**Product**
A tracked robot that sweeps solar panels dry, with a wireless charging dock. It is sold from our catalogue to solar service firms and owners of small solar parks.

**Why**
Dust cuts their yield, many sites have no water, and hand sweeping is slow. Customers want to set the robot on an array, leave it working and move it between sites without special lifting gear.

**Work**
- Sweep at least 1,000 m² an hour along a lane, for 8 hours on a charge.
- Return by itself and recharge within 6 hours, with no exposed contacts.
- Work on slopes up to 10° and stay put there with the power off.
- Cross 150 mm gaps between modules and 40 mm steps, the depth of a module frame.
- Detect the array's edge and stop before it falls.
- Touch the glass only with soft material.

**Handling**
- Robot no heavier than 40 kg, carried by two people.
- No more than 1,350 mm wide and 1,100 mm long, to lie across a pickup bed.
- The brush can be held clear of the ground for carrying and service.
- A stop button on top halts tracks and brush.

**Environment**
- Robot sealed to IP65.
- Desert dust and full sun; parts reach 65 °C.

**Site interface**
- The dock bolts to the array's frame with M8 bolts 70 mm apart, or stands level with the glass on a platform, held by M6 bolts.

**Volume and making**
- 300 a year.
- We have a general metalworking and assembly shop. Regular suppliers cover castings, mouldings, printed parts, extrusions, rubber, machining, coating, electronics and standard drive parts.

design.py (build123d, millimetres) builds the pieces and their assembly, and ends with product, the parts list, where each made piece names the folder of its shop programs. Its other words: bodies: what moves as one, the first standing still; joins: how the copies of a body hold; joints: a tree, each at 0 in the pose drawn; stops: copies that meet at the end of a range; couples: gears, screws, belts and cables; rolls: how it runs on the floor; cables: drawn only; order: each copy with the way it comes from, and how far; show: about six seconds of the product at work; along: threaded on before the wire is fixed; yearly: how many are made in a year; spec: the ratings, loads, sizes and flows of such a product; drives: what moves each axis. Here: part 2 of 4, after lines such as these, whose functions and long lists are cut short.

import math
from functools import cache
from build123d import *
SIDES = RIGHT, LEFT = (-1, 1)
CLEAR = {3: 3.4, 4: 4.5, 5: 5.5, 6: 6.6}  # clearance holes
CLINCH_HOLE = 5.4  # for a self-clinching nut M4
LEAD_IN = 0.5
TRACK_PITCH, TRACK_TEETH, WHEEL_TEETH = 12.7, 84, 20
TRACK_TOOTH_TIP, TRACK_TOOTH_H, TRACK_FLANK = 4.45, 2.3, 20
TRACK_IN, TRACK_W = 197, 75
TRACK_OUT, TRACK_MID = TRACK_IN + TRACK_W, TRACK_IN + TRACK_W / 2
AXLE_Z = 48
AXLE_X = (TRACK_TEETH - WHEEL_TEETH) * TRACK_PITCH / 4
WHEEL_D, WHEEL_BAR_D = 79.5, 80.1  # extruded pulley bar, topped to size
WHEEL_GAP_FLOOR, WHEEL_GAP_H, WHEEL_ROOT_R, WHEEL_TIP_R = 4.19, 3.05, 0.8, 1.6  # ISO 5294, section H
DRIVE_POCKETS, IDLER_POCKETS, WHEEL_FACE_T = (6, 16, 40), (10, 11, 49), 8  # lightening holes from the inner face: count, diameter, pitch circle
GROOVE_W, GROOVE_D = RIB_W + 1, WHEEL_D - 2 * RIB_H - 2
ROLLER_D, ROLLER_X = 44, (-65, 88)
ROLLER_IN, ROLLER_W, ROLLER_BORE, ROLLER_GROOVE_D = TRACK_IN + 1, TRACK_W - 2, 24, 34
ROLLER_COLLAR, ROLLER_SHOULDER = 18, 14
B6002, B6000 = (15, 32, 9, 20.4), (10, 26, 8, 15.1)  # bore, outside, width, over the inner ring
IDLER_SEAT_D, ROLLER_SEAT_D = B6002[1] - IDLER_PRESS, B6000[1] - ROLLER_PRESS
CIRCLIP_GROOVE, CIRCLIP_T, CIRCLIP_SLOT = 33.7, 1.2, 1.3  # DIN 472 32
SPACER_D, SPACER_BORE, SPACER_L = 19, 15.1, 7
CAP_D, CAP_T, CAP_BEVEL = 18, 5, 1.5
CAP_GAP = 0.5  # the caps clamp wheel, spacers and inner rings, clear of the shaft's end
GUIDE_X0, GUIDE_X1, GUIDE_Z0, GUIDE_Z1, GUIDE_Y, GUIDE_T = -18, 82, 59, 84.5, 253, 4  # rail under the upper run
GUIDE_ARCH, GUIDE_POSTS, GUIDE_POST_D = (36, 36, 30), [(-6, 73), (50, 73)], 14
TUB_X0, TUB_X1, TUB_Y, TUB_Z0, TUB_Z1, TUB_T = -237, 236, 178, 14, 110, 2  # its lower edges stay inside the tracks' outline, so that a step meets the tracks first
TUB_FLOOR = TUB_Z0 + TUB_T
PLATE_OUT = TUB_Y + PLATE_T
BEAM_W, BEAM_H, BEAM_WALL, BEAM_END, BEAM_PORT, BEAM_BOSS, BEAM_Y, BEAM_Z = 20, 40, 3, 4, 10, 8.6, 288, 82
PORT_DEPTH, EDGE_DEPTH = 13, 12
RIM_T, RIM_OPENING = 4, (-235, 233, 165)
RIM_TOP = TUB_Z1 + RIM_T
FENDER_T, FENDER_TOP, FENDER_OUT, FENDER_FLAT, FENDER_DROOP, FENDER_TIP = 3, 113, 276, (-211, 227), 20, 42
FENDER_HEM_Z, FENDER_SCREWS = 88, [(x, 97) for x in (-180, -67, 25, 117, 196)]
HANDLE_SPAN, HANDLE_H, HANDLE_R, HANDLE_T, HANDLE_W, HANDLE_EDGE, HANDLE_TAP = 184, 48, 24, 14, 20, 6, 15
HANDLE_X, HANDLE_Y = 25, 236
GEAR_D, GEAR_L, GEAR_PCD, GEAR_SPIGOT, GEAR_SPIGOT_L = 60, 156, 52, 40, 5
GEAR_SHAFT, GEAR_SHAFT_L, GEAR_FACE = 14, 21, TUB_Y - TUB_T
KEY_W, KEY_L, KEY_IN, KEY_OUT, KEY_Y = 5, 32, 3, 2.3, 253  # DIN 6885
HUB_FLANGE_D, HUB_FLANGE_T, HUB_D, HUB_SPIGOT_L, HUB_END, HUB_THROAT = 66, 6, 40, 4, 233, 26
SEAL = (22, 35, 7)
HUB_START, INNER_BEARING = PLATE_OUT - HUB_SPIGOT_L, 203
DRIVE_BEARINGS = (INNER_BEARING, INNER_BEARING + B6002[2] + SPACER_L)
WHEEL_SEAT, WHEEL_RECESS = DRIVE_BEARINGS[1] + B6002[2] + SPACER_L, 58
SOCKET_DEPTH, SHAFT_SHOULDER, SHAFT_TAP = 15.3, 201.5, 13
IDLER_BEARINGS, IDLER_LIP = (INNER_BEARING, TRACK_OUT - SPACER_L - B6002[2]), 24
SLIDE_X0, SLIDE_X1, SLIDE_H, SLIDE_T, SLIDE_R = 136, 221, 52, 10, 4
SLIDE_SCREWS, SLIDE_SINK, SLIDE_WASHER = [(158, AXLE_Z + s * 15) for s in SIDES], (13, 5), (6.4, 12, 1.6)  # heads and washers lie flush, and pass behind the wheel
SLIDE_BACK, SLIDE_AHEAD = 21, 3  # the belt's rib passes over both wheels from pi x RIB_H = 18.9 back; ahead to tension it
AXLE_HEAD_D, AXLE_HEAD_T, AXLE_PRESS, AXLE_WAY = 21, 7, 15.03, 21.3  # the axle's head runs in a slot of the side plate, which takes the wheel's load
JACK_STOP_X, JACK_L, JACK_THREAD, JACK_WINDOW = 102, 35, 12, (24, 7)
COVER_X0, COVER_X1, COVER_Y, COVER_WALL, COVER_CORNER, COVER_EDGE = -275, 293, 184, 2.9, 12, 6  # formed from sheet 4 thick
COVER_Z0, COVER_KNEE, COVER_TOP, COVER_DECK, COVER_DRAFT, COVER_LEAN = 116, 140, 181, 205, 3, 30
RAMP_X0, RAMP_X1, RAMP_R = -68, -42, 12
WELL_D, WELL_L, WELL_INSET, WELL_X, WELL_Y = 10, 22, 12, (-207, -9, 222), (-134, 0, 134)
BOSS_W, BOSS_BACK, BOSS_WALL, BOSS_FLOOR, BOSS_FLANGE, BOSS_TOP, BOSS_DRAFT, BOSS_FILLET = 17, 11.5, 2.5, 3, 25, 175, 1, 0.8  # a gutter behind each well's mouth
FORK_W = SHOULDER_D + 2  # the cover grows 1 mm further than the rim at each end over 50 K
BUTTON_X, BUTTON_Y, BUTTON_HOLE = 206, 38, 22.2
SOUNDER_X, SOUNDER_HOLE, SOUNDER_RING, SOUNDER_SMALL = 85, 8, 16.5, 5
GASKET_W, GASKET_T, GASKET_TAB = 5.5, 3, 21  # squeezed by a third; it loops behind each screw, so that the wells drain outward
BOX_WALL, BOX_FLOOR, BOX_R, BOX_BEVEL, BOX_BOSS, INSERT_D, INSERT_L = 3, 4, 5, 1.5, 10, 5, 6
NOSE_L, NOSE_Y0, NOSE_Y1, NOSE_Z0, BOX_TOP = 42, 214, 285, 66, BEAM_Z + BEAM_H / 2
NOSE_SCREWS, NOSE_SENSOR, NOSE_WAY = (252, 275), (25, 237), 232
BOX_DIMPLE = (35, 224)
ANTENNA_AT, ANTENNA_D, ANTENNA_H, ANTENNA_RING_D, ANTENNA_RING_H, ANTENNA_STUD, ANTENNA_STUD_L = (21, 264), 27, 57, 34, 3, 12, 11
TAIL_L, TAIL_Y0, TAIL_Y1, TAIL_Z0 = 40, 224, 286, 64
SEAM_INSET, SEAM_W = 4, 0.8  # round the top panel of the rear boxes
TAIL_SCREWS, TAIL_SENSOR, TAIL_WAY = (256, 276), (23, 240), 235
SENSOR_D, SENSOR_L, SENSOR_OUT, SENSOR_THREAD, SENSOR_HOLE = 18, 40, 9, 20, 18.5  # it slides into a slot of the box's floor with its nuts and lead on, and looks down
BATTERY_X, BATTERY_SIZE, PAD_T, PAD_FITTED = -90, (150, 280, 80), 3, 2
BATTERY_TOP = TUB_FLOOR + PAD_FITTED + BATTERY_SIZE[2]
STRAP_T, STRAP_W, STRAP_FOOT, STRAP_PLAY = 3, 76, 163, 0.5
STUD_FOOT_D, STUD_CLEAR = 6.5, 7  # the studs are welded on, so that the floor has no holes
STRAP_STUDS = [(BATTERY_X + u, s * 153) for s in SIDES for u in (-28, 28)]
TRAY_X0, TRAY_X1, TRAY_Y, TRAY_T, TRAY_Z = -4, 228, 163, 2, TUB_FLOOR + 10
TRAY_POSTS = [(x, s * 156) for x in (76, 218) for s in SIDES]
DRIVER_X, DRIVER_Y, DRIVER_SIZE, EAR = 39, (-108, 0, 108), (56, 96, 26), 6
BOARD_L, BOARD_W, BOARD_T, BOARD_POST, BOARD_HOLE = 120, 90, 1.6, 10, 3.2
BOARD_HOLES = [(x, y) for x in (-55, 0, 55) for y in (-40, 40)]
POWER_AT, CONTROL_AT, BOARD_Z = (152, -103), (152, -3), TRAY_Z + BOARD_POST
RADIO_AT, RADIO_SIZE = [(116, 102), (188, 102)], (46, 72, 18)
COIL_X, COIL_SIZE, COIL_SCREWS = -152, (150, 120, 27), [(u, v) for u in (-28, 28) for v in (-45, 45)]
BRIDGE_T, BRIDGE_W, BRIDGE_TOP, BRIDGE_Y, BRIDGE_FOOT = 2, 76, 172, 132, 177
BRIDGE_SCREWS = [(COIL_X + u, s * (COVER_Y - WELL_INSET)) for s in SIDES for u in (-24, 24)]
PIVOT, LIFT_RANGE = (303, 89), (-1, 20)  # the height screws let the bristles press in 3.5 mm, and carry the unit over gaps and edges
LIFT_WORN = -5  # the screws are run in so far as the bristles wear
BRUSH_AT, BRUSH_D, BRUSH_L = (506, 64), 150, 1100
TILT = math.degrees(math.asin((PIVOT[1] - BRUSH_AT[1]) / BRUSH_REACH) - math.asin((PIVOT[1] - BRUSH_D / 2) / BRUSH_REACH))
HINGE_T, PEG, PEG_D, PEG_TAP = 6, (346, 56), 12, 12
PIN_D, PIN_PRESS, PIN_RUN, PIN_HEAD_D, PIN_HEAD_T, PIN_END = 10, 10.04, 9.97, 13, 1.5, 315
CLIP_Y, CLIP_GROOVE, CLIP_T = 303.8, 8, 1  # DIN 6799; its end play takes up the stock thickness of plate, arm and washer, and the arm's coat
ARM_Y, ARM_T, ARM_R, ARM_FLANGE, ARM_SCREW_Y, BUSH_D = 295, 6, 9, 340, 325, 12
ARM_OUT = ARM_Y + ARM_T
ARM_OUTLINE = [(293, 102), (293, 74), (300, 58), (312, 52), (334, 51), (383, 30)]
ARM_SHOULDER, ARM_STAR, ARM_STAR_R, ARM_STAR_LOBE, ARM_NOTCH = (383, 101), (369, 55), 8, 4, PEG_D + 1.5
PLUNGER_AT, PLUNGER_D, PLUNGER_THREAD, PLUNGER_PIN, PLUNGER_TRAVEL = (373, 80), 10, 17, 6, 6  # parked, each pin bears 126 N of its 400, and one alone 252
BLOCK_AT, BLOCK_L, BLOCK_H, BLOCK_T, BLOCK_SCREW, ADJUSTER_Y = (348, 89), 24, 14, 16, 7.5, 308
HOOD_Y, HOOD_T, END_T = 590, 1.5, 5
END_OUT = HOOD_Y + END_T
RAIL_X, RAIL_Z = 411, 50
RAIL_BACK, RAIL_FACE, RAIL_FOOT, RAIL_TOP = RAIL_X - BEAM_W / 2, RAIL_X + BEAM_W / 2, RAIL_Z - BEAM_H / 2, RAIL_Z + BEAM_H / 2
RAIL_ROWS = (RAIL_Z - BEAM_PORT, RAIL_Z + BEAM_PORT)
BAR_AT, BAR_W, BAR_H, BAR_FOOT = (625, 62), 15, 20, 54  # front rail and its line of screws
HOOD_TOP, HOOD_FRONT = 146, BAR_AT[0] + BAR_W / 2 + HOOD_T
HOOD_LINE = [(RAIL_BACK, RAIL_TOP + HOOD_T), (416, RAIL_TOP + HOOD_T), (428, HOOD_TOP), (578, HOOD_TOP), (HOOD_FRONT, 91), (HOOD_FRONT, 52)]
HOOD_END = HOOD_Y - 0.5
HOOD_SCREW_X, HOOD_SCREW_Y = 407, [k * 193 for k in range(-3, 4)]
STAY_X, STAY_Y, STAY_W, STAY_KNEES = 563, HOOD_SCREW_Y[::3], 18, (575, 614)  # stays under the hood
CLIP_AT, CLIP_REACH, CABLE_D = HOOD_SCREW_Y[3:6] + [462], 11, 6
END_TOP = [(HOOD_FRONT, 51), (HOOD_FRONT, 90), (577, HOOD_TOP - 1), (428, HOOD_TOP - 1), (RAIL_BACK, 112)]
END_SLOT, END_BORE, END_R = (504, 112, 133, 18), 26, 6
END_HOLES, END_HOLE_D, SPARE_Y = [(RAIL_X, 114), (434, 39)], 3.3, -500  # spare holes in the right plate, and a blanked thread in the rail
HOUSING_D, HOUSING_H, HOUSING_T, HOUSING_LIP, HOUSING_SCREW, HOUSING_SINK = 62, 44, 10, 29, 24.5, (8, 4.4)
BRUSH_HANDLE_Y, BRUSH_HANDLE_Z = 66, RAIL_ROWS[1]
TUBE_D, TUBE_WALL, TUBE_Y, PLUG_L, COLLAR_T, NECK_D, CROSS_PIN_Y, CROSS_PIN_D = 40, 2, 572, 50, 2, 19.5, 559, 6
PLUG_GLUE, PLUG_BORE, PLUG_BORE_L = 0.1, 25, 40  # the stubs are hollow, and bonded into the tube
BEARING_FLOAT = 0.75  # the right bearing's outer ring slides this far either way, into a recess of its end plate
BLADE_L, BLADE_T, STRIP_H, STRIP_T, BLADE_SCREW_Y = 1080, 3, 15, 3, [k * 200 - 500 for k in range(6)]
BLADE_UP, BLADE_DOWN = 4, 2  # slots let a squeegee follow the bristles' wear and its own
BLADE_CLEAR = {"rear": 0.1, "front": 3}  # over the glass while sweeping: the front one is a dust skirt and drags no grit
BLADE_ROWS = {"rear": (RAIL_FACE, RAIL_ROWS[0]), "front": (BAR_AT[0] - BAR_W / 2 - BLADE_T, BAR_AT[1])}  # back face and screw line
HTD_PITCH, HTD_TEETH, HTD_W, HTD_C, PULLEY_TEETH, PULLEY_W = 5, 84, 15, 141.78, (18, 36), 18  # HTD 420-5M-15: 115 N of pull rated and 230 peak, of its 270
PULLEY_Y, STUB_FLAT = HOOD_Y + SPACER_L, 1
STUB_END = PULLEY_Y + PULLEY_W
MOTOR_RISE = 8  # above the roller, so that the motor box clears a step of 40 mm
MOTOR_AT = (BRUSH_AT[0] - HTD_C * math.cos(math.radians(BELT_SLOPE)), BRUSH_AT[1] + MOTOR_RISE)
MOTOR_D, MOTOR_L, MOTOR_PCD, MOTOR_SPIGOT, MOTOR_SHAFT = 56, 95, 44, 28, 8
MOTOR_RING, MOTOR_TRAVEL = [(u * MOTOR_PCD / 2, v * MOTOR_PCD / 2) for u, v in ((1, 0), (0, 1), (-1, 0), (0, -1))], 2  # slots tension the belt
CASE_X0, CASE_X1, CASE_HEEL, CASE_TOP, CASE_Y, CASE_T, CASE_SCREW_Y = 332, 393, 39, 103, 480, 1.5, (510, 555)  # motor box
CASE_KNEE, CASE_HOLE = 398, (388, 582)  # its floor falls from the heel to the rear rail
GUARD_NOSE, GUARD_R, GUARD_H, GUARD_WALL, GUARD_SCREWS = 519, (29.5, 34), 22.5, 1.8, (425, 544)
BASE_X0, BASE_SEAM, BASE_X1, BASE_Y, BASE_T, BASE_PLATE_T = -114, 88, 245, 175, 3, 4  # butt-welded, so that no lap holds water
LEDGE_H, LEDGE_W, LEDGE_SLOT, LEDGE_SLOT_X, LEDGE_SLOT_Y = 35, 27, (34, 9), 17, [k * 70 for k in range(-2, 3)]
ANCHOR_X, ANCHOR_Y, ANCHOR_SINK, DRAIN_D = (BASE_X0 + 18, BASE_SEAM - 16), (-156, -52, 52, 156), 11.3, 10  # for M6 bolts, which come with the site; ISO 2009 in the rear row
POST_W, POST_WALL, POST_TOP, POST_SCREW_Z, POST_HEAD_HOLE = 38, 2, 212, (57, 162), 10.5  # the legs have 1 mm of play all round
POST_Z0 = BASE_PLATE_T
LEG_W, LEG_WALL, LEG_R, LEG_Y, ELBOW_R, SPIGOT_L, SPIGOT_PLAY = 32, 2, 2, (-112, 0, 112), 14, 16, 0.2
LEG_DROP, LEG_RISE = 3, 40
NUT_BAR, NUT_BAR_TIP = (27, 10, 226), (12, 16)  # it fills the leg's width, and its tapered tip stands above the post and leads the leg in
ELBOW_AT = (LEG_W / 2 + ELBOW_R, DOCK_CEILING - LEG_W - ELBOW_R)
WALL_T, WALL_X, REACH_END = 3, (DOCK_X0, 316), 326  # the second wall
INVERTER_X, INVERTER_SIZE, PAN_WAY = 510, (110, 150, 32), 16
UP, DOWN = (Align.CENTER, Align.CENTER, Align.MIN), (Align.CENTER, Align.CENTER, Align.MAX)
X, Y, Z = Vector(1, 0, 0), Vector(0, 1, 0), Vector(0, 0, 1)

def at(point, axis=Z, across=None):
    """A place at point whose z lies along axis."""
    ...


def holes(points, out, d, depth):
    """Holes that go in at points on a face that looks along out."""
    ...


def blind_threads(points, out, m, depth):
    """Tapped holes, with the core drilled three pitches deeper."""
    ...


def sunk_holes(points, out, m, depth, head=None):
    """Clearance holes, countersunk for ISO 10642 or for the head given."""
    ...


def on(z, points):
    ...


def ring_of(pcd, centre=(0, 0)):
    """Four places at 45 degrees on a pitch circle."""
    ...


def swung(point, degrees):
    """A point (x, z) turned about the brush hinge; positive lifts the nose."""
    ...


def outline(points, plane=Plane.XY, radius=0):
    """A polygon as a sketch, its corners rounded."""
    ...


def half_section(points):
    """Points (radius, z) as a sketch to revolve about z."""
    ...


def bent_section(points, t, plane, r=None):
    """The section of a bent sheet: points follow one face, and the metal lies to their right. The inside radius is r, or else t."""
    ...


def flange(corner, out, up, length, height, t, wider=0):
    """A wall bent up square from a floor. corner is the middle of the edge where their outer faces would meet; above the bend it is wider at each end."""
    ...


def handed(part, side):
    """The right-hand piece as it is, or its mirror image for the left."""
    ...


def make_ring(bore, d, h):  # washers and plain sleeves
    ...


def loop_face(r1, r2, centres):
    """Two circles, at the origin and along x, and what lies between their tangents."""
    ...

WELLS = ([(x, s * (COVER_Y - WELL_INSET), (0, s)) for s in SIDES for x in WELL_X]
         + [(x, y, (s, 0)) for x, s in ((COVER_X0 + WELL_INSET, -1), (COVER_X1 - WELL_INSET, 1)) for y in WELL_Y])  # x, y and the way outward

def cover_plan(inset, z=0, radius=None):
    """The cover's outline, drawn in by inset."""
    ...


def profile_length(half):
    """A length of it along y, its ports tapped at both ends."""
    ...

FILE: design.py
# z = 0 is the hinge plate's inner face
HINGE_PIN = [(0, -PIN_HEAD_T), (PIN_HEAD_D / 2, -PIN_HEAD_T), (PIN_HEAD_D / 2, 0), (PIN_PRESS / 2, 0), (PIN_PRESS / 2, HINGE_T - LEAD_IN), (PIN_RUN / 2, HINGE_T - 0.2),
             (PIN_RUN / 2, PIN_END - BEAM_Y - LEAD_IN), (PIN_RUN / 2 - LEAD_IN, PIN_END - BEAM_Y), (0, PIN_END - BEAM_Y)]


def make_hinge_pin():
    with BuildPart() as pin:
        revolve(half_section(HINGE_PIN), Axis.Z)
        with Locations((0, 0, CLIP_Y - BEAM_Y)):
            add(make_ring(CLIP_GROOVE, PIN_HEAD_D, CLIP_T + 0.05), mode=Mode.SUBTRACT)
    return pin.part


PEG_L = PIN_END - BEAM_Y - HINGE_T


def make_stop_peg():  # z = 0 is screwed against the hinge plate
    with BuildPart() as peg:
        Cylinder(PEG_D / 2, PEG_L, align=UP)
        chamfer(peg.edges().sort_by(Axis.Z)[-1], LEAD_IN)
        blind_threads([(0, 0, 0)], -Z, 6, PEG_TAP)
    return peg.part


def corner_box(length, y0, y1, z0, screws, sensor):
    """A box that is open toward its beam at x = 0, with two bosses for inserts and a slot in its floor for the sensor."""
    deep, middle = length - BOX_WALL, ((y0 + y1) / 2, (z0 + BOX_TOP) / 2)
    with BuildPart() as box:
        extrude(outline([(0, y0), (length, y0), (length, y1), (0, y1)], Plane.XY.offset(z0)), amount=BOX_TOP - z0)
        fillet(box.edges().filter_by(Axis.Z).group_by(Axis.X)[-1], BOX_R)
        chamfer([e for e in box.edges().group_by(Axis.Z)[-1] if e.center().X > 1], BOX_BEVEL)
        with BuildSketch(Plane.YZ):
            with Locations(middle):
                RectangleRounded(y1 - y0 - 2 * BOX_WALL, BOX_TOP - z0 - 2 * BOX_FLOOR, 1.5)
            with Locations(*[(y, BEAM_Z) for y in screws]):
                Circle(BOX_BOSS / 2, mode=Mode.SUBTRACT)
        extrude(amount=deep, mode=Mode.SUBTRACT)
        holes([(0, y, BEAM_Z) for y in screws], -X, INSERT_D, INSERT_L + 2)
        with BuildSketch(Plane.XY.offset(z0)):
            with Locations((0, sensor[1])):
                SlotCenterToCenter(2 * sensor[0], SENSOR_HOLE)
        extrude(amount=BOX_FLOOR, mode=Mode.SUBTRACT)
    return box.part


def make_antenna_box(side):
    with BuildPart() as box:
        add(corner_box(NOSE_L, NOSE_Y0, NOSE_Y1, NOSE_Z0, NOSE_SCREWS, NOSE_SENSOR))
        with Locations((*ANTENNA_AT, BOX_TOP)):
            Cylinder(ANTENNA_RING_D / 2, ANTENNA_RING_H, align=UP)
        holes([(*BOX_DIMPLE, BOX_TOP)], Z, 4, 1.5)
        holes([(*ANTENNA_AT, BOX_TOP + ANTENNA_RING_H)], Z, ANTENNA_STUD + 0.5, ANTENNA_RING_H + BOX_FLOOR)
        if side == RIGHT:
            mirror(about=Plane.XZ, mode=Mode.REPLACE)
    return box.part


def make_sensor_box(side):  # it reaches back from x = 0
    with BuildPart() as box:
        add(corner_box(TAIL_L, TAIL_Y0, TAIL_Y1, TAIL_Z0, TAIL_SCREWS, TAIL_SENSOR))
        with BuildSketch(Plane.XY.offset(BOX_TOP)):
            with Locations((TAIL_L / 2, (TAIL_Y0 + TAIL_Y1) / 2)):
                for inset, mode in ((SEAM_INSET, Mode.ADD), (SEAM_INSET + SEAM_W, Mode.SUBTRACT)):
                    RectangleRounded(TAIL_L - 2 * inset, TAIL_Y1 - TAIL_Y0 - 2 * inset, 2, mode=mode)
        extrude(amount=-SEAM_W, mode=Mode.SUBTRACT)
        mirror(about=Plane.YZ, mode=Mode.REPLACE)
        if side == RIGHT:
            mirror(about=Plane.XZ, mode=Mode.REPLACE)
    return box.part


def make_fender(side):  # z = 0 is the side plate's outer face
    (x0, x1), relief = FENDER_FLAT, 5
    run, drop = FENDER_TIP * math.cos(math.radians(FENDER_DROOP)), FENDER_TIP * math.sin(math.radians(FENDER_DROOP))
    section = bent_section([(x0 - run, FENDER_TOP - drop), (x0, FENDER_TOP), (x1, FENDER_TOP), (x1 + run, FENDER_TOP - drop)], FENDER_T, Plane.XY.offset(2 * FENDER_T))
    with BuildPart() as fender:
        extrude(section, amount=FENDER_OUT - PLATE_OUT - 2 * FENDER_T, dir=Z)
        add(flange(((x0 + x1) / 2, FENDER_TOP, 0), -Z, -Y, x1 - x0 - 2 * relief, FENDER_TOP - FENDER_HEM_Z, FENDER_T))
        holes(on(FENDER_T, FENDER_SCREWS), Z, CLEAR[5], FENDER_T)
        holes([(HANDLE_X + s * HANDLE_SPAN / 2, FENDER_TOP, HANDLE_Y - PLATE_OUT) for s in SIDES], Y, CLEAR[6], FENDER_T)
    return handed(fender.part, side)


@cache
def make_handle():
    half = HANDLE_SPAN / 2
    with BuildPart() as handle:
        with BuildLine(Plane.XZ) as path:
            FilletPolyline((-half, 0), (-half, HANDLE_H), (half, HANDLE_H), (half, 0), radius=HANDLE_R)
        with BuildSketch():
            with Locations((-half, 0)):
                RectangleRounded(HANDLE_T, HANDLE_W, HANDLE_EDGE)
        sweep(path=path.line)
        blind_threads([(s * half, 0, 0) for s in SIDES], -Z, 6, HANDLE_TAP)
    return handle.part


# ================================================================ tracks; z of these pieces is the distance from the robot's middle
HUB_SEAL_END, HUB_CLIP = HUB_START + SEAL[2] + 0.5, DRIVE_BEARINGS[1] + B6002[2]
HUB_OUTSIDE = [(GEAR_SPIGOT / 2 - LEAD_IN, HUB_START), (GEAR_SPIGOT / 2 - 0.02, HUB_START + LEAD_IN), (GEAR_SPIGOT / 2 - 0.02, PLATE_OUT), (HUB_FLANGE_D / 2, PLATE_OUT),
               (HUB_FLANGE_D / 2, PLATE_OUT + HUB_FLANGE_T), (HUB_D / 2, PLATE_OUT + HUB_FLANGE_T), (HUB_D / 2, HUB_END - LEAD_IN), (HUB_D / 2 - LEAD_IN, HUB_END)]
HUB_INSIDE = [(B6002[1] / 2 + LEAD_IN, HUB_END), (B6002[1] / 2, HUB_END - LEAD_IN), (B6002[1] / 2, INNER_BEARING), (HUB_THROAT / 2, INNER_BEARING),
              (HUB_THROAT / 2, HUB_SEAL_END), (SEAL[1] / 2, HUB_SEAL_END), (SEAL[1] / 2, HUB_START + LEAD_IN), (SEAL[1] / 2 + LEAD_IN, HUB_START)]


def make_hub():
    with BuildPart() as hub:
        revolve(half_section(HUB_OUTSIDE + HUB_INSIDE), Axis.Z)
        with Locations((0, 0, HUB_CLIP)):
            Cylinder(CIRCLIP_GROOVE / 2, CIRCLIP_SLOT, align=UP, mode=Mode.SUBTRACT)
        holes(on(PLATE_OUT + HUB_FLANGE_T, ring_of(GEAR_PCD)), Z, CLEAR[5], HUB_FLANGE_T)
    return hub.part


SHAFT_END = TRACK_OUT - CAP_GAP
DRIVE_SHAFT = [(0, HUB_START), (SEAL[0] / 2 - LEAD_IN, HUB_START), (SEAL[0] / 2, HUB_START + 1), (SEAL[0] / 2, SHAFT_SHOULDER), (SPACER_D / 2, SHAFT_SHOULDER), (SPACER_D / 2, INNER_BEARING),
               (B6002[0] / 2, INNER_BEARING), (B6002[0] / 2, SHAFT_END - LEAD_IN), (B6002[0] / 2 - LEAD_IN, SHAFT_END), (0, SHAFT_END)]
SOCKET_KEY_L = GEAR_FACE + GEAR_SHAFT_L - HUB_START - 1


def make_drive_shaft():
    with BuildPart() as shaft:
        revolve(half_section(DRIVE_SHAFT), Axis.Z)
        holes([(0, 0, HUB_START)], -Z, GEAR_SHAFT, SOCKET_DEPTH)
        with Locations((0, 0, HUB_START)):
            Box(GEAR_SHAFT / 2 + KEY_OUT, KEY_W, SOCKET_KEY_L, align=(Align.MIN, Align.CENTER, Align.MIN), mode=Mode.SUBTRACT)
        with BuildSketch(Plane(origin=(B6002[0] / 2 - KEY_IN, 0, KEY_Y), x_dir=Z, z_dir=X)):
            SlotOverall(KEY_L, KEY_W)
        extrude(amount=KEY_W, mode=Mode.SUBTRACT)
        blind_threads([(0, 0, SHAFT_END)], Z, 6, SHAFT_TAP)
    return shaft.part


@cache
def wheel_section():
    """The section of the pulley bar."""
    floor, tall = WHEEL_D / 2 - WHEEL_GAP_H, 2 * WHEEL_GAP_H
    mouth = WHEEL_GAP_FLOOR / 2 + tall * math.tan(math.radians(TRACK_FLANK))
    with BuildSketch() as section:
        Circle(WHEEL_BAR_D / 2)
        with PolarLocations(floor, WHEEL_TEETH):
            Polygon((0, -WHEEL_GAP_FLOOR / 2), (tall, -mouth), (tall, mouth), (0, WHEEL_GAP_FLOOR / 2), align=None, mode=Mode.SUBTRACT)
        fillet([v for v in section.vertices() if Vector(v).length > WHEEL_D / 2], WHEEL_TIP_R)
        fillet([v for v in section.vertices() if Vector(v).length < floor + 0.5], WHEEL_ROOT_R)
    return section.sketch


def pockets(pattern, z):
    """Where a wheel's lightening holes go in; the keyway lies between two of them."""
    count, _, pcd = pattern
    return [place.position + z * Z for place in PolarLocations(pcd / 2, count, 180 / count).local_locations]


def wheel_blank(inside, pattern, z):
    """A toothed wheel with the groove for the track's rib, round the given bore, and lightened from z."""
    outside = [(WHEEL_D / 2, TRACK_IN), (WHEEL_D / 2, TRACK_MID - GROOVE_W / 2), (GROOVE_D / 2, TRACK_MID - GROOVE_W / 2),
               (GROOVE_D / 2, TRACK_MID + GROOVE_W / 2), (WHEEL_D / 2, TRACK_MID + GROOVE_W / 2), (WHEEL_D / 2, TRACK_OUT)]
    with BuildPart() as wheel:
        extrude(Pos(0, 0, TRACK_IN) * wheel_section(), amount=TRACK_W, dir=Z)
        revolve(half_section(outside + inside), Axis.Z, mode=Mode.INTERSECT)
        holes(pockets(pattern, z), -Z, pattern[1], TRACK_OUT - WHEEL_FACE_T - z)
    return wheel.part


DRIVE_BORE = [(B6002[0] / 2, TRACK_OUT), (B6002[0] / 2, WHEEL_SEAT + LEAD_IN), (B6002[0] / 2 + LEAD_IN, WHEEL_SEAT), (WHEEL_RECESS / 2, WHEEL_SEAT), (WHEEL_RECESS / 2, TRACK_IN)]
IDLER_STOP = IDLER_BEARINGS[1] + B6002[2]
IDLER_BORE = [(IDLER_LIP / 2, TRACK_OUT), (IDLER_LIP / 2, IDLER_STOP), (IDLER_SEAT_D / 2, IDLER_STOP), (IDLER_SEAT_D / 2, TRACK_IN + LEAD_IN), (IDLER_SEAT_D / 2 + LEAD_IN, TRACK_IN)]


def make_drive_wheel():
    with BuildPart() as wheel:
        add(wheel_blank(DRIVE_BORE, DRIVE_POCKETS, WHEEL_SEAT))
        with Locations((0, 0, WHEEL_SEAT)):
            Box(B6002[0] / 2 + KEY_OUT, KEY_W, TRACK_OUT - WHEEL_SEAT, align=(Align.MIN, Align.CENTER, Align.MIN), mode=Mode.SUBTRACT)
    return wheel.part


def make_idler_wheel():
    with BuildPart() as wheel:
        add(wheel_blank(IDLER_BORE, IDLER_POCKETS, TRACK_IN))
        with Locations((0, 0, INNER_BEARING)):
            Cylinder(CIRCLIP_GROOVE / 2, CIRCLIP_SLOT, align=DOWN, mode=Mode.SUBTRACT)
    return wheel.part


LONG_SPACER_L = IDLER_BEARINGS[1] - IDLER_BEARINGS[0] - B6002[2]


@cache
def make_spacer(length):
    with BuildPart() as spacer:
        Cylinder(SPACER_D / 2, length, align=UP)
        holes([(0, 0, length)], Z, SPACER_BORE, length)
    return spacer.part


def make_end_cap():
    with BuildPart() as cap:
        Cylinder(CAP_D / 2, CAP_T, align=UP)
        chamfer(cap.edges().sort_by(Axis.Z)[-1], CAP_BEVEL)
        sunk_holes([(0, 0, CAP_T)], Z, 6, CAP_T)
    return cap.part


SLIDE_OUT = PLATE_OUT + SLIDE_T
SLIDE_SLOTS = [(x + (SLIDE_BACK - SLIDE_AHEAD) / 2, z - AXLE_Z) for x, z in SLIDE_SCREWS]


def jack_window():
    """Room for the jack screw's tip."""
    with BuildSketch() as window:
        with Locations((SLIDE_X0 + JACK_THREAD + JACK_WINDOW[0] / 2, 0)):
            RectangleRounded(*JACK_WINDOW, 3)
    return window.sketch


def make_slide():  # x as on the robot, y from the axle
    with BuildPart() as slide:
        with BuildSketch():
            add(outline([(SLIDE_X0, -SLIDE_H / 2), (SLIDE_X1, -SLIDE_H / 2), (SLIDE_X1, SLIDE_H / 2), (SLIDE_X0, SLIDE_H / 2)], radius=SLIDE_R))
            with Locations(*SLIDE_SLOTS):
                SlotCenterToCenter(SLIDE_BACK + SLIDE_AHEAD, CLEAR[6], mode=Mode.SUBTRACT)
            add(jack_window(), mode=Mode.SUBTRACT)
        extrude(amount=SLIDE_T)
        with BuildSketch(Plane.XY.offset(SLIDE_T)):
            with Locations(*SLIDE_SLOTS):
                SlotCenterToCenter(SLIDE_BACK + SLIDE_AHEAD, SLIDE_SINK[0])
        extrude(amount=-SLIDE_SINK[1], mode=Mode.SUBTRACT)
        holes([(AXLE_X, 0, 0)], -Z, B6002[0], SLIDE_T)
        holes([(SLIDE_X0, 0, SLIDE_T / 2)], -X, 5, JACK_THREAD + 3)
    return slide.part


IDLER_AXLE = [(0, PLATE_OUT - AXLE_HEAD_T), (AXLE_HEAD_D / 2, PLATE_OUT - AXLE_HEAD_T), (AXLE_HEAD_D / 2, PLATE_OUT), (AXLE_PRESS / 2, PLATE_OUT), (AXLE_PRESS / 2, SLIDE_OUT - LEAD_IN),
              (B6002[0] / 2, SLIDE_OUT - 0.2), (B6002[0] / 2, SHAFT_END - LEAD_IN), (B6002[0] / 2 - LEAD_IN, SHAFT_END), (0, SHAFT_END)]


def make_idler_axle():
    with BuildPart() as axle:
        revolve(half_section(IDLER_AXLE), Axis.Z)
        blind_threads([(0, 0, SHAFT_END)], Z, 6, SHAFT_TAP)
    return axle.part


ROLLER_OUT = ROLLER_IN + ROLLER_W
ROLLER_SEATS = (ROLLER_IN, ROLLER_OUT - B6000[2])


def make_road_roller():
    with BuildPart() as roller:
        with Locations((0, 0, TRACK_MID)):
            Cylinder(ROLLER_D / 2, ROLLER_W)
            chamfer(roller.edges().filter_by(GeomType.CIRCLE), 1)
            Cylinder(ROLLER_BORE / 2, ROLLER_W, mode=Mode.SUBTRACT)
        with Locations((0, 0, TRACK_MID - GROOVE_W / 2)):
            add(make_ring(ROLLER_GROOVE_D, ROLLER_D + 2, GROOVE_W), mode=Mode.SUBTRACT)
        for out, z in ((-Z, ROLLER_IN), (Z, ROLLER_OUT)):
            holes([(0, 0, z)], out, ROLLER_SEAT_D, B6000[2])
            with Locations(at((0, 0, z), out)):
                Cone(ROLLER_SEAT_D / 2, ROLLER_SEAT_D / 2 + LEAD_IN, LEAD_IN, align=DOWN, mode=Mode.SUBTRACT)
    return roller.part


AXLE_START, AXLE_END, AXLE_TAP = TUB_Y + 0.2, ROLLER_OUT + 0.2, 12  # end play, so that the screw doesn't load the bearings
ROLLER_AXLE = [(0, AXLE_START), (B6000[0] / 2 - LEAD_IN, AXLE_START), (B6000[0] / 2 - 0.02, AXLE_START + LEAD_IN), (B6000[0] / 2 - 0.02, PLATE_OUT), (ROLLER_COLLAR / 2, PLATE_OUT),
               (ROLLER_COLLAR / 2, ROLLER_IN - 2), (ROLLER_SHOULDER / 2, ROLLER_IN - 2), (ROLLER_SHOULDER / 2, ROLLER_IN), (B6000[0] / 2, ROLLER_IN),
               (B6000[0] / 2, AXLE_END - LEAD_IN), (B6000[0] / 2 - LEAD_IN, AXLE_END), (0, AXLE_END)]


def make_roller_axle():
    with BuildPart() as axle:
        revolve(half_section(ROLLER_AXLE), Axis.Z)
        blind_threads([(0, 0, AXLE_START)], -Z, 5, AXLE_TAP)
        blind_threads([(0, 0, AXLE_END)], Z, 5, AXLE_TAP)
    return axle.part


def make_guide_post():
    with BuildPart() as post:
        with Locations((0, 0, PLATE_OUT)):
            Cylinder(GUIDE_POST_D / 2, GUIDE_Y - PLATE_OUT, align=UP)
        chamfer(post.edges().filter_by(GeomType.CIRCLE), LEAD_IN)
        blind_threads([(0, 0, PLATE_OUT)], -Z, 5, AXLE_TAP)
        blind_threads([(0, 0, GUIDE_Y)], Z, 5, AXLE_TAP)
    return post.part


def make_guide_rail():
    with BuildPart() as rail:
        with BuildSketch() as face:
            Polygon((GUIDE_X0, GUIDE_Z0), (GUIDE_X1 - 8, GUIDE_Z0), (GUIDE_X1 + 4, GUIDE_Z1), (GUIDE_X0, GUIDE_Z1), align=None)
            with Locations(GUIDE_ARCH[:2]):
                Circle(GUIDE_ARCH[2], mode=Mode.SUBTRACT)
            fillet(face.vertices().sort_by_distance((GUIDE_X0, GUIDE_Z0))[0], 11)
            fillet([v for v in face.vertices() if v.Y > GUIDE_Z1 - 1 or v.X > GUIDE_X1 - 10], 4)
        extrude(amount=GUIDE_T)
        holes(on(GUIDE_T, GUIDE_POSTS), Z, CLEAR[5], GUIDE_T)
    return rail.part


# ================================================================ cover and what it hides
def skirt_inset(z, wall=0):
    """How far the skirt's outer face, or the face wall inside it, stands in from the cover's outline at height z."""
    draft, lean = math.radians(COVER_DRAFT), math.radians(COVER_LEAN)
    knee = (COVER_KNEE - COVER_Z0) * math.tan(draft)
    return max((z - COVER_Z0) * math.tan(draft) + wall / math.cos(draft), knee + (z - COVER_KNEE) * math.tan(lean) + wall / math.cos(lean))


def skirt_knee(wall):
    """The height at which the face wall inside the skirt begins to lean."""
    return COVER_KNEE - wall * math.sin(math.radians(COVER_LEAN + COVER_DRAFT) / 2) / math.cos(math.radians(COVER_LEAN - COVER_DRAFT) / 2)


@cache
def cover_body(wall=0, below=0):
    """The cover as one solid, or with wall the room inside it, carried on below its edge."""
    slope = math.atan2(COVER_DECK - COVER_TOP, RAMP_X1 - RAMP_X0)
    back, high = wall * math.tan(slope / 2), COVER_DECK + 10
    with BuildPart() as body:
        loft([cover_plan(skirt_inset(z, wall), z, COVER_CORNER - wall) for z in (COVER_Z0 - below, skirt_knee(wall), high)], ruled=True)
        with BuildSketch(Plane.XZ) as sky:
            Polygon((COVER_X0, COVER_DECK - wall), (RAMP_X0 - back, COVER_DECK - wall), (RAMP_X1 - back, COVER_TOP - wall), (COVER_X1, COVER_TOP - wall), (COVER_X1, high + 1), (COVER_X0, high + 1), align=None)
            fillet(sky.vertices().sort_by_distance((RAMP_X0, COVER_DECK))[0], RAMP_R - wall)
            fillet(sky.vertices().sort_by_distance((RAMP_X1, COVER_TOP))[0], RAMP_R + wall)
        extrude(amount=COVER_Y + 1, both=True, mode=Mode.SUBTRACT)
        top = [f for f in body.faces() if f.bounding_box().min.Z > COVER_TOP - wall - 1]
        fillet([e for f in top for e in f.edges() if sum(e in g.edges() for g in top) == 1], COVER_EDGE - wall)
    return body.part


BUTTONS = [(BUTTON_X, s * BUTTON_Y) for s in SIDES]
SOUNDER_HOLES = [(SOUNDER_X + u * SOUNDER_RING, v * SOUNDER_RING) for u, v in ((1, 0), (0, 1), (-1, 0), (0, -1))]


def well_mouth(x, y, way):
    """Where the well over a screw opens in the skirt: z points out and x up."""
    return at((x, y, COVER_KNEE + (WELL_INSET - skirt_inset(COVER_KNEE, COVER_WALL / 2)) / math.tan(math.radians(COVER_LEAN))), way, Z)

def make_cover():
    with BuildPart() as cover:
        add(cover_body())
        add(cover_body(COVER_WALL, 1), mode=Mode.SUBTRACT)
        with BuildSketch(*[well_mouth(*w) for w in WELLS]):
            SlotOverall(WELL_L, WELL_D)
        extrude(amount=WELL_D, both=True, mode=Mode.SUBTRACT)
        holes(on(COVER_TOP, BUTTONS), Z, BUTTON_HOLE, COVER_WALL)
        holes([(SOUNDER_X, 0, COVER_TOP)], Z, SOUNDER_HOLE, COVER_WALL)
        holes(on(COVER_TOP, SOUNDER_HOLES), Z, SOUNDER_SMALL, COVER_WALL)
    return cover.part


def skirt_line(wall, low=COVER_Z0, high=BOSS_TOP):
    """A face inside the skirt as points (outward from a screw, up from the cover's edge)."""
    return [(WELL_INSET - skirt_inset(z, wall), z - COVER_Z0) for z in (low, skirt_knee(wall), high)]


def gutter_plan(width, back, z):
    """A U round a screw, open toward +x."""
    half, spread = width / 2, (WELL_INSET + back) * math.tan(math.radians(BOSS_DRAFT))
    with BuildSketch(Plane.XY.offset(z)) as plan:
        Polygon((WELL_INSET, half + spread), (-back, half), (-back, -half), (WELL_INSET, -half - spread), align=None)
        fillet(plan.vertices().group_by(Axis.X)[0], half - 0.5)
    return plan.sketch


def boss_hollow():
    """The well inside a boss, and the fork in its floor that takes the screw and lets the water out."""
    with BuildPart() as hollow:
        extrude(gutter_plan(BOSS_W - 2 * BOSS_WALL, BOSS_BACK - BOSS_WALL, 0), amount=BOSS_TOP - COVER_Z0 + 1, dir=Z)
        split(bisect_by=Plane((-FORK_W / 2, 0, BOSS_FLOOR), z_dir=Z.rotate(Axis.Y, BOSS_DRAFT / 2)))  # the floor falls outward
        fillet([e for e in hollow.faces().sort_by(Axis.Z)[0].edges() if e.center().X < WELL_INSET - 1], BOSS_FILLET)
        extrude(gutter_plan(FORK_W, FORK_W / 2, -1), amount=BOSS_FLOOR + 1, dir=Z)
    return hollow.part


def boss_side():
    """What bounds a boss, seen from the side: the skirt, its top and its drafted underside."""
    skirt, far = skirt_line(COVER_WALL), -2 * BOSS_BACK
    rise = (skirt[0][0] - far) * math.tan(math.radians(BOSS_DRAFT / 2))
    return outline([*skirt, (far, skirt[-1][1]), (far, rise)], Plane.XZ)


@cache
def make_cover_boss():  # its flange is bonded to the skirt at +x and seats in the skirt's knee; its floor lies on the gasket
    with BuildPart() as boss:
        extrude(gutter_plan(BOSS_W, BOSS_BACK, 0), amount=BOSS_TOP - COVER_Z0, dir=Z)
        extrude(outline(skirt_line(COVER_WALL) + skirt_line(COVER_WALL + BOSS_WALL)[::-1], Plane.XZ), amount=BOSS_FLANGE, both=True)
        extrude(gutter_plan(BOSS_FLANGE - 2, 4 * BOSS_BACK, 0), amount=BOSS_TOP - COVER_Z0, dir=Z, mode=Mode.INTERSECT)  # draft on the flange's edges
        extrude(boss_side(), amount=BOSS_FLANGE, both=True, mode=Mode.INTERSECT)
        back = [f for f in boss.faces().filter_by(GeomType.PLANE) if -1 < f.normal_at().X < -0.8]  # of the flange
        fillet([e for f in back for e in f.edges() if all(abs(v.Y) < BOSS_W / 2 + 1 for v in e.vertices())], BOSS_FILLET)
        add(boss_hollow(), mode=Mode.SUBTRACT)
    return boss.part


def make_gasket():
    screws = [at((x, y, 0), Z, way) for x, y, way in WELLS]
    tab = COVER_Y - RIM_OPENING[2]  # from the cover's edge to the rim's opening
    with BuildPart() as gasket:
        with BuildSketch():
            add(cover_plan(0))
            add(cover_plan(GASKET_W), mode=Mode.SUBTRACT)
            with Locations(*[p * Pos(WELL_INSET - tab / 2, 0) for p in screws]):
                RectangleRounded(tab, GASKET_TAB, 3)
            with Locations(*[p * Pos(WELL_INSET - FORK_W / 2, 0) for p in screws]):
                RectangleRounded(2 * WELL_INSET, FORK_W, 3, mode=Mode.SUBTRACT)  # drain
        extrude(amount=GASKET_T)
    return gasket.part


def make_battery_pad():
    with BuildPart() as pad:
        with BuildSketch():
            RectangleRounded(BATTERY_SIZE[0], BATTERY_SIZE[1] - 4, 6)
        extrude(amount=PAD_T)
    return pad.part


def hat_section(foot, wall, z0, z1, t):
    """A strap across y: feet on z0, walls whose inner faces lie at wall, and a top whose underside is z1."""
    return bent_section([(foot, z0), (wall, z0), (wall, z1), (-wall, z1), (-wall, z0), (-foot, z0)], t, Plane.YZ)


def make_battery_strap():  # two lips hold the battery fore and aft
    reach = BATTERY_SIZE[0] / 2 + STRAP_PLAY + STRAP_T
    with BuildPart() as strap:
        extrude(hat_section(STRAP_FOOT, BATTERY_SIZE[1] / 2 + STRAP_PLAY, TUB_FLOOR, BATTERY_TOP, STRAP_T), amount=STRAP_W / 2, both=True)
        with BuildSketch(Plane.XY.offset(BATTERY_TOP)) as cross:
            Rectangle(2 * reach - 4 * STRAP_T, STRAP_W)
            Rectangle(STRAP_W, 2 * STRAP_W)
            fillet(cross.vertices().sort_by_distance((0, 0, 0))[:4], 15)
        extrude(amount=STRAP_T)
        for side in SIDES:
            add(flange((side * (reach + STRAP_T), 0, BATTERY_TOP + STRAP_T), side * X, -Z, STRAP_W, 18, STRAP_T))
        holes([(x - BATTERY_X, y, TUB_FLOOR + STRAP_T) for x, y in STRAP_STUDS], Z, STUD_CLEAR, STRAP_T)
    return strap.part


def make_coil_bridge():
    with BuildPart() as bridge:
        extrude(hat_section(BRIDGE_FOOT, BRIDGE_Y, RIM_TOP, BRIDGE_TOP - BRIDGE_T, BRIDGE_T), amount=BRIDGE_W / 2, both=True)
        holes([(x - COIL_X, y, RIM_TOP + BRIDGE_T) for x, y in BRIDGE_SCREWS], Z, CLEAR[4], BRIDGE_T)
        holes(on(BRIDGE_TOP, COIL_SCREWS), Z, CLEAR[4], BRIDGE_T)
        holes([(0, 0, BRIDGE_TOP)], Z, PAN_WAY, BRIDGE_T)
    return bridge.part


def ears(centre, size):
    return [(centre[0] + s * (size[0] / 2 + EAR), centre[1]) for s in SIDES]


DRIVERS = [(DRIVER_X, y) for y in DRIVER_Y]
MODULE_SCREWS = [p for c in DRIVERS for p in ears(c, DRIVER_SIZE)] + [p for c in RADIO_AT for p in ears(c, RADIO_SIZE)]
BOARD_POSTS = [(cx + x, cy + y) for cx, cy in (POWER_AT, CONTROL_AT) for x, y in BOARD_HOLES]


def make_tray():
    with BuildPart() as tray:
        extrude(outline([(TRAY_X0, -TRAY_Y), (TRAY_X1, -TRAY_Y), (TRAY_X1, TRAY_Y), (TRAY_X0, TRAY_Y)], radius=6), amount=TRAY_T)
        holes(on(TRAY_T, TRAY_POSTS), Z, CLEAR[5], TRAY_T)
        holes(on(TRAY_T, MODULE_SCREWS), Z, CLINCH_HOLE, TRAY_T)
        holes(on(TRAY_T, BOARD_POSTS), Z, 4.2, TRAY_T)
    return tray.part


@cache
def make_board():  # power board and control board share outline and holes
    with BuildPart() as board:
        Box(BOARD_L, BOARD_W, BOARD_T, align=UP)
        holes(on(BOARD_T, BOARD_HOLES), Z, BOARD_HOLE, BOARD_T)
    return board.part


# ================================================================ brush unit; flat pieces are drawn with x forward and y up
BLOCK_SCREWS = [(BLOCK_AT[0] + s * BLOCK_SCREW, BLOCK_AT[1]) for s in SIDES]
ADJUSTER_Z = swung(PEG, -TILT - LIFT_RANGE[0])[1] + PEG_D / 2  # its head meets the peg at the lowest angle


def make_arm(side):  # z = 0 is its inner face
    knee = RAIL_BACK - ARM_T - ARM_R
    with BuildPart() as arm:
        with BuildSketch() as face:
            Polygon(*ARM_OUTLINE, (knee, RAIL_FOOT), (knee, RAIL_TOP - 1), (ARM_OUTLINE[-1][0], RAIL_TOP - 1), ARM_SHOULDER, align=None)
            fillet([v for v in face.vertices() if v.X < ARM_OUTLINE[-1][0] - 1 or v.Y > RAIL_TOP], 5)
            SlotArc(Edge.make_three_point_arc(*[swung(PEG, -TILT - a) for a in (LIFT_WORN, 10, LIFT_RANGE[1] + 15)]), ARM_NOTCH, mode=Mode.SUBTRACT)  # room for the peg
            fillet(face.vertices().filter_by(lambda v: v.Y < PEG[1]).sort_by_distance(ARM_OUTLINE[-2])[:2], 1.5)
            with Locations(ARM_STAR):
                Circle(ARM_STAR_R, mode=Mode.SUBTRACT)
                with GridLocations(ARM_STAR_R * 2 - 2, 0, 2, 1):
                    Circle(ARM_STAR_LOBE, mode=Mode.SUBTRACT)
                with GridLocations(0, ARM_STAR_R * 2, 1, 2):
                    Circle(ARM_STAR_LOBE, mode=Mode.SUBTRACT)
        extrude(amount=ARM_T)
        extrude(bent_section([(RAIL_BACK, ARM_FLANGE - ARM_Y), (RAIL_BACK, 0), (knee - 2, 0)], ARM_T, Plane.XZ.offset(-RAIL_FOOT), ARM_R), amount=BEAM_H - 1, dir=Y)
        holes([(*PIVOT, ARM_T)], Z, BUSH_D, ARM_T)
        holes([(*PLUNGER_AT, ARM_T)], Z, PLUNGER_D, ARM_T)  # M10 x 1
        sunk_holes(on(0, BLOCK_SCREWS), -Z, 4, ARM_T)
        holes([(RAIL_BACK, z, ARM_SCREW_Y - ARM_Y) for z in RAIL_ROWS], X, CLEAR[5], ARM_T)
    return handed(arm.part, side)


BLOCK_TAP = 8


def make_stop_block():  # z = 0 lies on the arm
    with BuildPart() as block:
        Box(BLOCK_L, BLOCK_H, BLOCK_T, align=UP)
        blind_threads([(s * BLOCK_SCREW, 0, 0) for s in SIDES], -Z, 4, BLOCK_TAP)
        holes([(0, BLOCK_H / 2, ADJUSTER_Y - ARM_OUT)], Y, 6, BLOCK_H)
    return block.part


BRUSH_HANDLE_SCREWS = [BRUSH_HANDLE_Y + s * HANDLE_SPAN / 2 for s in SIDES]
RAIL_HOLES = [([(-BEAM_W / 2, s * ARM_SCREW_Y, z - RAIL_Z) for s in SIDES for z in RAIL_ROWS] + [(-BEAM_W / 2, SPARE_Y, BEAM_PORT)], -X, 5, BEAM_W),
              ([(HOOD_SCREW_X - RAIL_X, y, BEAM_H / 2) for y in HOOD_SCREW_Y + CLIP_AT[-1:]], Z, 4, BEAM_END),
              ([(HOOD_SCREW_X - RAIL_X, y, -BEAM_H / 2) for y in CASE_SCREW_Y], -Z, 4, BEAM_END),
              ([(BEAM_W / 2, y, BLADE_ROWS["rear"][1] - RAIL_Z) for y in BLADE_SCREW_Y], X, 4, BEAM_W),
              ([(BEAM_W / 2, y, BRUSH_HANDLE_Z - RAIL_Z) for y in BRUSH_HANDLE_SCREWS], X, CLEAR[6], BEAM_W)]


def make_rear_rail():
    with BuildPart() as rail:
        add(profile_length(HOOD_Y))
        for points, out, d, depth in RAIL_HOLES:
            holes(points, out, d, depth)
    return rail.part


BAR_SCREW_Y = [k * 180 for k in range(-3, 4)]
BAR_TOP = BAR_FOOT + BAR_H
BAR_THREADS = [([(BAR_W / 2, y, BAR_AT[1]) for y in BAR_SCREW_Y], X, 4, 8), ([(-BAR_W / 2, y, BAR_AT[1]) for y in BLADE_SCREW_Y], -X, 4, 8),
               *[([(0, s * HOOD_Y, BAR_AT[1])], s * Y, 5, PORT_DEPTH) for s in SIDES], ([(0, y, BAR_TOP) for y in STAY_Y], Z, 4, 6)]


def make_front_rail():
    with BuildPart() as rail:
        with Locations((0, 0, BAR_FOOT)):
            Box(BAR_W, 2 * HOOD_Y, BAR_H, align=UP)
        for points, out, m, depth in BAR_THREADS:
            blind_threads(points, out, m, depth)
    return rail.part


def make_hood():
    with BuildPart() as hood:
        extrude(bent_section(HOOD_LINE, HOOD_T, Plane.XZ), amount=HOOD_END, both=True)
        holes([(HOOD_SCREW_X, y, RAIL_TOP + HOOD_T) for y in HOOD_SCREW_Y + CLIP_AT[-1:]], Z, CLEAR[4], HOOD_T)
        holes([(STAY_X, y, HOOD_TOP) for y in STAY_Y], Z, CLEAR[4], HOOD_T)
        holes([(HOOD_FRONT, y, BAR_AT[1]) for y in BAR_SCREW_Y], X, CLEAR[4], HOOD_T)
    return hood.part


def make_stay():
    top, foot = HOOD_TOP - HOOD_T, BAR_TOP + HOOD_T
    with BuildPart() as stay:
        extrude(bent_section([(STAY_X - 9, top), (STAY_KNEES[0], top), (STAY_KNEES[1], foot), (BAR_AT[0] + 7, foot)], HOOD_T, Plane.XZ), amount=STAY_W / 2, both=True)
        holes([(STAY_X, 0, top)], Z, CLINCH_HOLE, HOOD_T)
        holes([(BAR_AT[0], 0, foot)], Z, CLEAR[4], HOOD_T)
    return stay.part


RAIL_ENDS = [(RAIL_X, z) for z in RAIL_ROWS] + [BAR_AT]
HOUSING_SCREWS = [(BRUSH_AT[0] + s * HOUSING_SCREW, BRUSH_AT[1]) for s in SIDES]
MOTOR_SCREWS = [(MOTOR_AT[0] + u, MOTOR_AT[1] + v) for u, v in MOTOR_RING]
GUARD_AT = [(x, BRUSH_AT[1]) for x in GUARD_SCREWS]


def make_end_plate(side):  # the left one reaches back to carry the motor
    tail = [(RAIL_BACK, CASE_TOP), (CASE_X0 - 1, CASE_TOP), (CASE_X0 - 1, CASE_HEEL), (RAIL_BACK, RAIL_FOOT), (GUARD_SCREWS[1], RAIL_FOOT)] if side == LEFT else [(RAIL_BACK, RAIL_FOOT)]
    with BuildPart() as plate:
        with BuildSketch():
            add(outline(END_TOP + tail, radius=END_R))
            with Locations(END_SLOT[:2]):
                SlotOverall(*END_SLOT[2:], mode=Mode.SUBTRACT)
            if side == LEFT:
                with Locations(MOTOR_AT):
                    SlotCenterToCenter(MOTOR_TRAVEL, MOTOR_SPIGOT + 0.3, mode=Mode.SUBTRACT)
                with Locations(*MOTOR_SCREWS):
                    SlotCenterToCenter(MOTOR_TRAVEL, CLEAR[4], mode=Mode.SUBTRACT)
        extrude(amount=END_T)
        holes([(*BRUSH_AT, END_T)], Z, END_BORE, END_T)
        holes(on(END_T, HOUSING_SCREWS), Z, 4, END_T)
        sunk_holes(on(END_T, RAIL_ENDS), Z, 5, END_T)
        if side == LEFT:
            holes(on(END_T, GUARD_AT), Z, 4, END_T)
        else:
            holes([(*BRUSH_AT, END_T)], Z, B6002[1] + 1, 2 * BEARING_FLOAT)
            holes(on(END_T, END_HOLES), Z, END_HOLE_D, END_T)
    return handed(plate.part, side)


def make_bearing_housing():  # z = 0 lies on the end plate
    with BuildPart() as housing:
        with BuildSketch() as face:
            Circle(HOUSING_D / 2)
            Rectangle(HOUSING_D + 2, HOUSING_H, mode=Mode.INTERSECT)
            fillet(face.vertices().filter_by(lambda v: abs(v.Y) > 1), 4)
        extrude(amount=HOUSING_T)
        holes([(0, 0, 0)], -Z, B6002[1], B6002[2])
        holes([(0, 0, 0)], -Z, HOUSING_LIP, HOUSING_T)
        Cone(B6002[1] / 2 + LEAD_IN, B6002[1] / 2, LEAD_IN, align=UP, mode=Mode.SUBTRACT)
        screws = [(s * HOUSING_SCREW, 0, HOUSING_T) for s in SIDES]
        holes(screws, Z, CLEAR[4], HOUSING_T)
        holes(screws, Z, *HOUSING_SINK)
    return housing.part


def make_roller_tube():
    with BuildPart() as tube:
        Cylinder(TUBE_D / 2, 2 * TUBE_Y)
        Cylinder(TUBE_D / 2 - TUBE_WALL, 2 * TUBE_Y, mode=Mode.SUBTRACT)
        holes([(TUBE_D / 2, 0, s * CROSS_PIN_Y) for s in SIDES], X, CROSS_PIN_D, TUBE_D)
    return tube.part


STUB_SHOULDERS = {RIGHT: END_OUT - BEARING_FLOAT, LEFT: HOOD_Y - B6002[2]}


def stub_section(side):
    """z is the distance from the brush's middle."""
    plug, seat = TUBE_D / 2 - TUBE_WALL - PLUG_GLUE, STUB_SHOULDERS[side]
    end = STUB_END if side == LEFT else END_OUT + B6002[2]
    return [(0, TUBE_Y - PLUG_L), (plug - 1, TUBE_Y - PLUG_L), (plug, TUBE_Y - PLUG_L + 1), (plug, TUBE_Y), (TUBE_D / 2 - 0.5, TUBE_Y), (TUBE_D / 2 - 0.5, TUBE_Y + COLLAR_T),
            (NECK_D / 2, TUBE_Y + COLLAR_T), (NECK_D / 2, seat), (B6002[0] / 2, seat), (B6002[0] / 2, end - LEAD_IN), (B6002[0] / 2 - LEAD_IN, end), (0, end)]


def make_stub(side):
    with BuildPart() as stub:
        revolve(half_section(stub_section(side)), Axis.Z)
        holes([(0, 0, TUBE_Y - PLUG_L)], -Z, PLUG_BORE, PLUG_BORE_L)
        holes([(TUBE_D / 2, 0, CROSS_PIN_Y)], X, CROSS_PIN_D, TUBE_D)
        if side == LEFT:
            with Locations((0, STUB_FLAT - B6002[0], STUB_END)):
                Box(B6002[0], B6002[0], PULLEY_W - 1, align=DOWN, mode=Mode.SUBTRACT)  # flat for the pulley's set screw
    return stub.part


def blade_drop(row):
    """From a squeegee's screws down to its edge."""
    x, z = swung(BLADE_ROWS[row], TILT + LIFT_RANGE[0])
    return round(z - BLADE_CLEAR[row], 1)


def make_squeegee(row):
    with BuildPart() as blade:
        with BuildSketch():
            with Locations((0, -blade_drop(row))):
                Rectangle(BLADE_L, blade_drop(row) + STRIP_H / 2 + 0.5, align=(Align.CENTER, Align.MIN))
            with Locations(*[(y, (BLADE_DOWN - BLADE_UP) / 2) for y in BLADE_SCREW_Y]):
                SlotCenterToCenter(BLADE_UP + BLADE_DOWN, CLEAR[4], rotation=90, mode=Mode.SUBTRACT)
        extrude(amount=BLADE_T)
    return blade.part


def make_clamp_strip():
    with BuildPart() as strip:
        Box(BLADE_L, STRIP_H, STRIP_T, align=UP)
        holes([(y, 0, STRIP_T) for y in BLADE_SCREW_Y], Z, CLEAR[4], STRIP_T)
    return strip.part


def make_motor_box():  # its floor reaches under the rear rail
    t, low, start = CASE_T, RAIL_FOOT - CASE_T, CASE_Y + 2 * CASE_T
    line = [(RAIL_X + 5, low), (CASE_KNEE, low), (CASE_X0, CASE_HEEL), (CASE_X0, CASE_TOP), (CASE_X1, CASE_TOP)]
    fall = (CASE_HEEL - low) / (CASE_KNEE - CASE_X0)
    foot, head, root = CASE_HEEL + 2 * t, CASE_TOP - 2 * t, CASE_X0 + 2 * t
    with BuildPart() as box:
        extrude(bent_section(line, t, Plane.XZ.offset(-start)), amount=HOOD_Y - 0.5 - start, dir=Y)
        with Locations((root, CASE_Y, CASE_TOP)):
            Box(CASE_X1 - root, 2 * t, t, align=(Align.MIN, Align.MIN, Align.MAX))  # the top reaches over the end wall
        add(flange((CASE_X0, CASE_Y, (foot + head) / 2), -Y, X, head - foot, CASE_X1 - CASE_X0, t))
        wall = [(root, CASE_HEEL), (CASE_X1, CASE_HEEL - fall * (CASE_X1 - root)), (CASE_X1, CASE_TOP - t - 0.2), (root, CASE_TOP - t - 0.2)]
        extrude(outline(wall, Plane.XZ.offset(-CASE_Y)), amount=t, dir=Y)
        holes([(HOOD_SCREW_X, y, RAIL_FOOT) for y in CASE_SCREW_Y], Z, CLEAR[4], t)
        holes([(*CASE_HOLE, CASE_TOP)], Z, CLEAR[4], t)
    return box.part


GUARD_SINK = 6.5


def make_belt_guard():  # z = 0 lies on the end plate, and y points down
    reach = Vector(GUARD_NOSE - MOTOR_AT[0], MOTOR_RISE)
    place = Location((MOTOR_AT[0], -MOTOR_RISE), math.degrees(math.atan2(reach.Y, reach.X)))
    with BuildPart() as guard:
        extrude(place * loop_face(*GUARD_R, reach.length), amount=GUARD_H, dir=Z)
        chamfer(guard.edges().group_by(Axis.Z)[-1], 1)
        with BuildSketch():
            add(place * loop_face(*(r - GUARD_WALL for r in GUARD_R), reach.length))
            with Locations(*[(x, 0) for x in GUARD_SCREWS]):
                Circle(6, mode=Mode.SUBTRACT)
        extrude(amount=GUARD_H - GUARD_WALL, dir=Z, mode=Mode.SUBTRACT)
        holes([(x, 0, GUARD_H) for x in GUARD_SCREWS], Z, CLEAR[4], GUARD_H)
        holes([(x, 0, GUARD_H) for x in GUARD_SCREWS], Z, 8, GUARD_SINK)
    return guard.part


# ================================================================ dock
BASE_LINE = [(BASE_SEAM, BASE_T), (BASE_X1 - BASE_T, BASE_T), (BASE_X1 - BASE_T, LEDGE_H), (BASE_X1 - BASE_T + LEDGE_W, LEDGE_H)]


def make_dock_base():  # the ledge's slots take M8 bolts to the array's frame
    with BuildPart() as base:
        extrude(bent_section(BASE_LINE, BASE_T, Plane.XZ), amount=BASE_Y, both=True)
        with BuildSketch(Plane.XY.offset(LEDGE_H)):
            with Locations(*[(BASE_X1 - BASE_T + LEDGE_SLOT_X, y) for y in LEDGE_SLOT_Y]):
                SlotOverall(*LEDGE_SLOT, rotation=90)
        extrude(amount=-BASE_T, mode=Mode.SUBTRACT)
    return base.part


REAR_ANCHORS, FRONT_ANCHORS = ([(x, y, BASE_PLATE_T) for y in ANCHOR_Y] for x in ANCHOR_X)


def make_post_plate():
    with BuildPart() as plate:
        extrude(outline([(BASE_X0, -BASE_Y), (BASE_SEAM, -BASE_Y), (BASE_SEAM, BASE_Y), (BASE_X0, BASE_Y)], radius=2), amount=BASE_PLATE_T)
        sunk_holes(REAR_ANCHORS, Z, 6, BASE_PLATE_T, ANCHOR_SINK)
        holes(FRONT_ANCHORS, Z, CLEAR[6], BASE_PLATE_T)
        holes([(0, y, BASE_PLATE_T) for y in LEG_Y], Z, DRAIN_D, BASE_PLATE_T)  # drains for zinc and rain
    return plate.part


def square_tube(width, wall, radius, length):
    with BuildPart() as tube:
        with BuildSketch():
            RectangleRounded(width, width, radius)
            Rectangle(width - 2 * wall, width - 2 * wall, mode=Mode.SUBTRACT)
        extrude(amount=length)
    return tube.part


POST_HOLES = [(0, POST_W / 2, z - POST_Z0) for z in POST_SCREW_Z]


@cache
def make_post(clamped):
    with BuildPart() as post:
        add(square_tube(POST_W, POST_WALL, POST_WALL, POST_TOP - POST_Z0))
        if clamped:
            holes(POST_HOLES, Y, CLEAR[6], POST_W)
            holes(POST_HOLES, Y, POST_HEAD_HOLE, POST_WALL)  # the screws' heads pass this wall and bear on the leg
    return post.part


LEG_Z0 = POST_Z0 + LEG_DROP
LEG_L, REACH_L = ELBOW_AT[1] - LEG_Z0, REACH_END - ELBOW_AT[0]
SPIGOT_W = LEG_W - 2 * LEG_WALL - 2 * SPIGOT_PLAY


def make_nut_bar():  # stands in the post, inside the leg, and carries it; y = 0 lies on the leg's wall
    (width, thickness, length), (tip, taper) = NUT_BAR, NUT_BAR_TIP
    half = [(width / 2, 0), (width / 2, length - taper), (tip / 2, length)]
    with BuildPart() as bar:
        extrude(outline(half + [(-x, z) for x, z in half[::-1]], Plane.XZ, 2), amount=thickness, dir=-Y)
        holes([(0, 0, z - POST_Z0) for z in POST_SCREW_Z], Y, 6, thickness)
    return bar.part
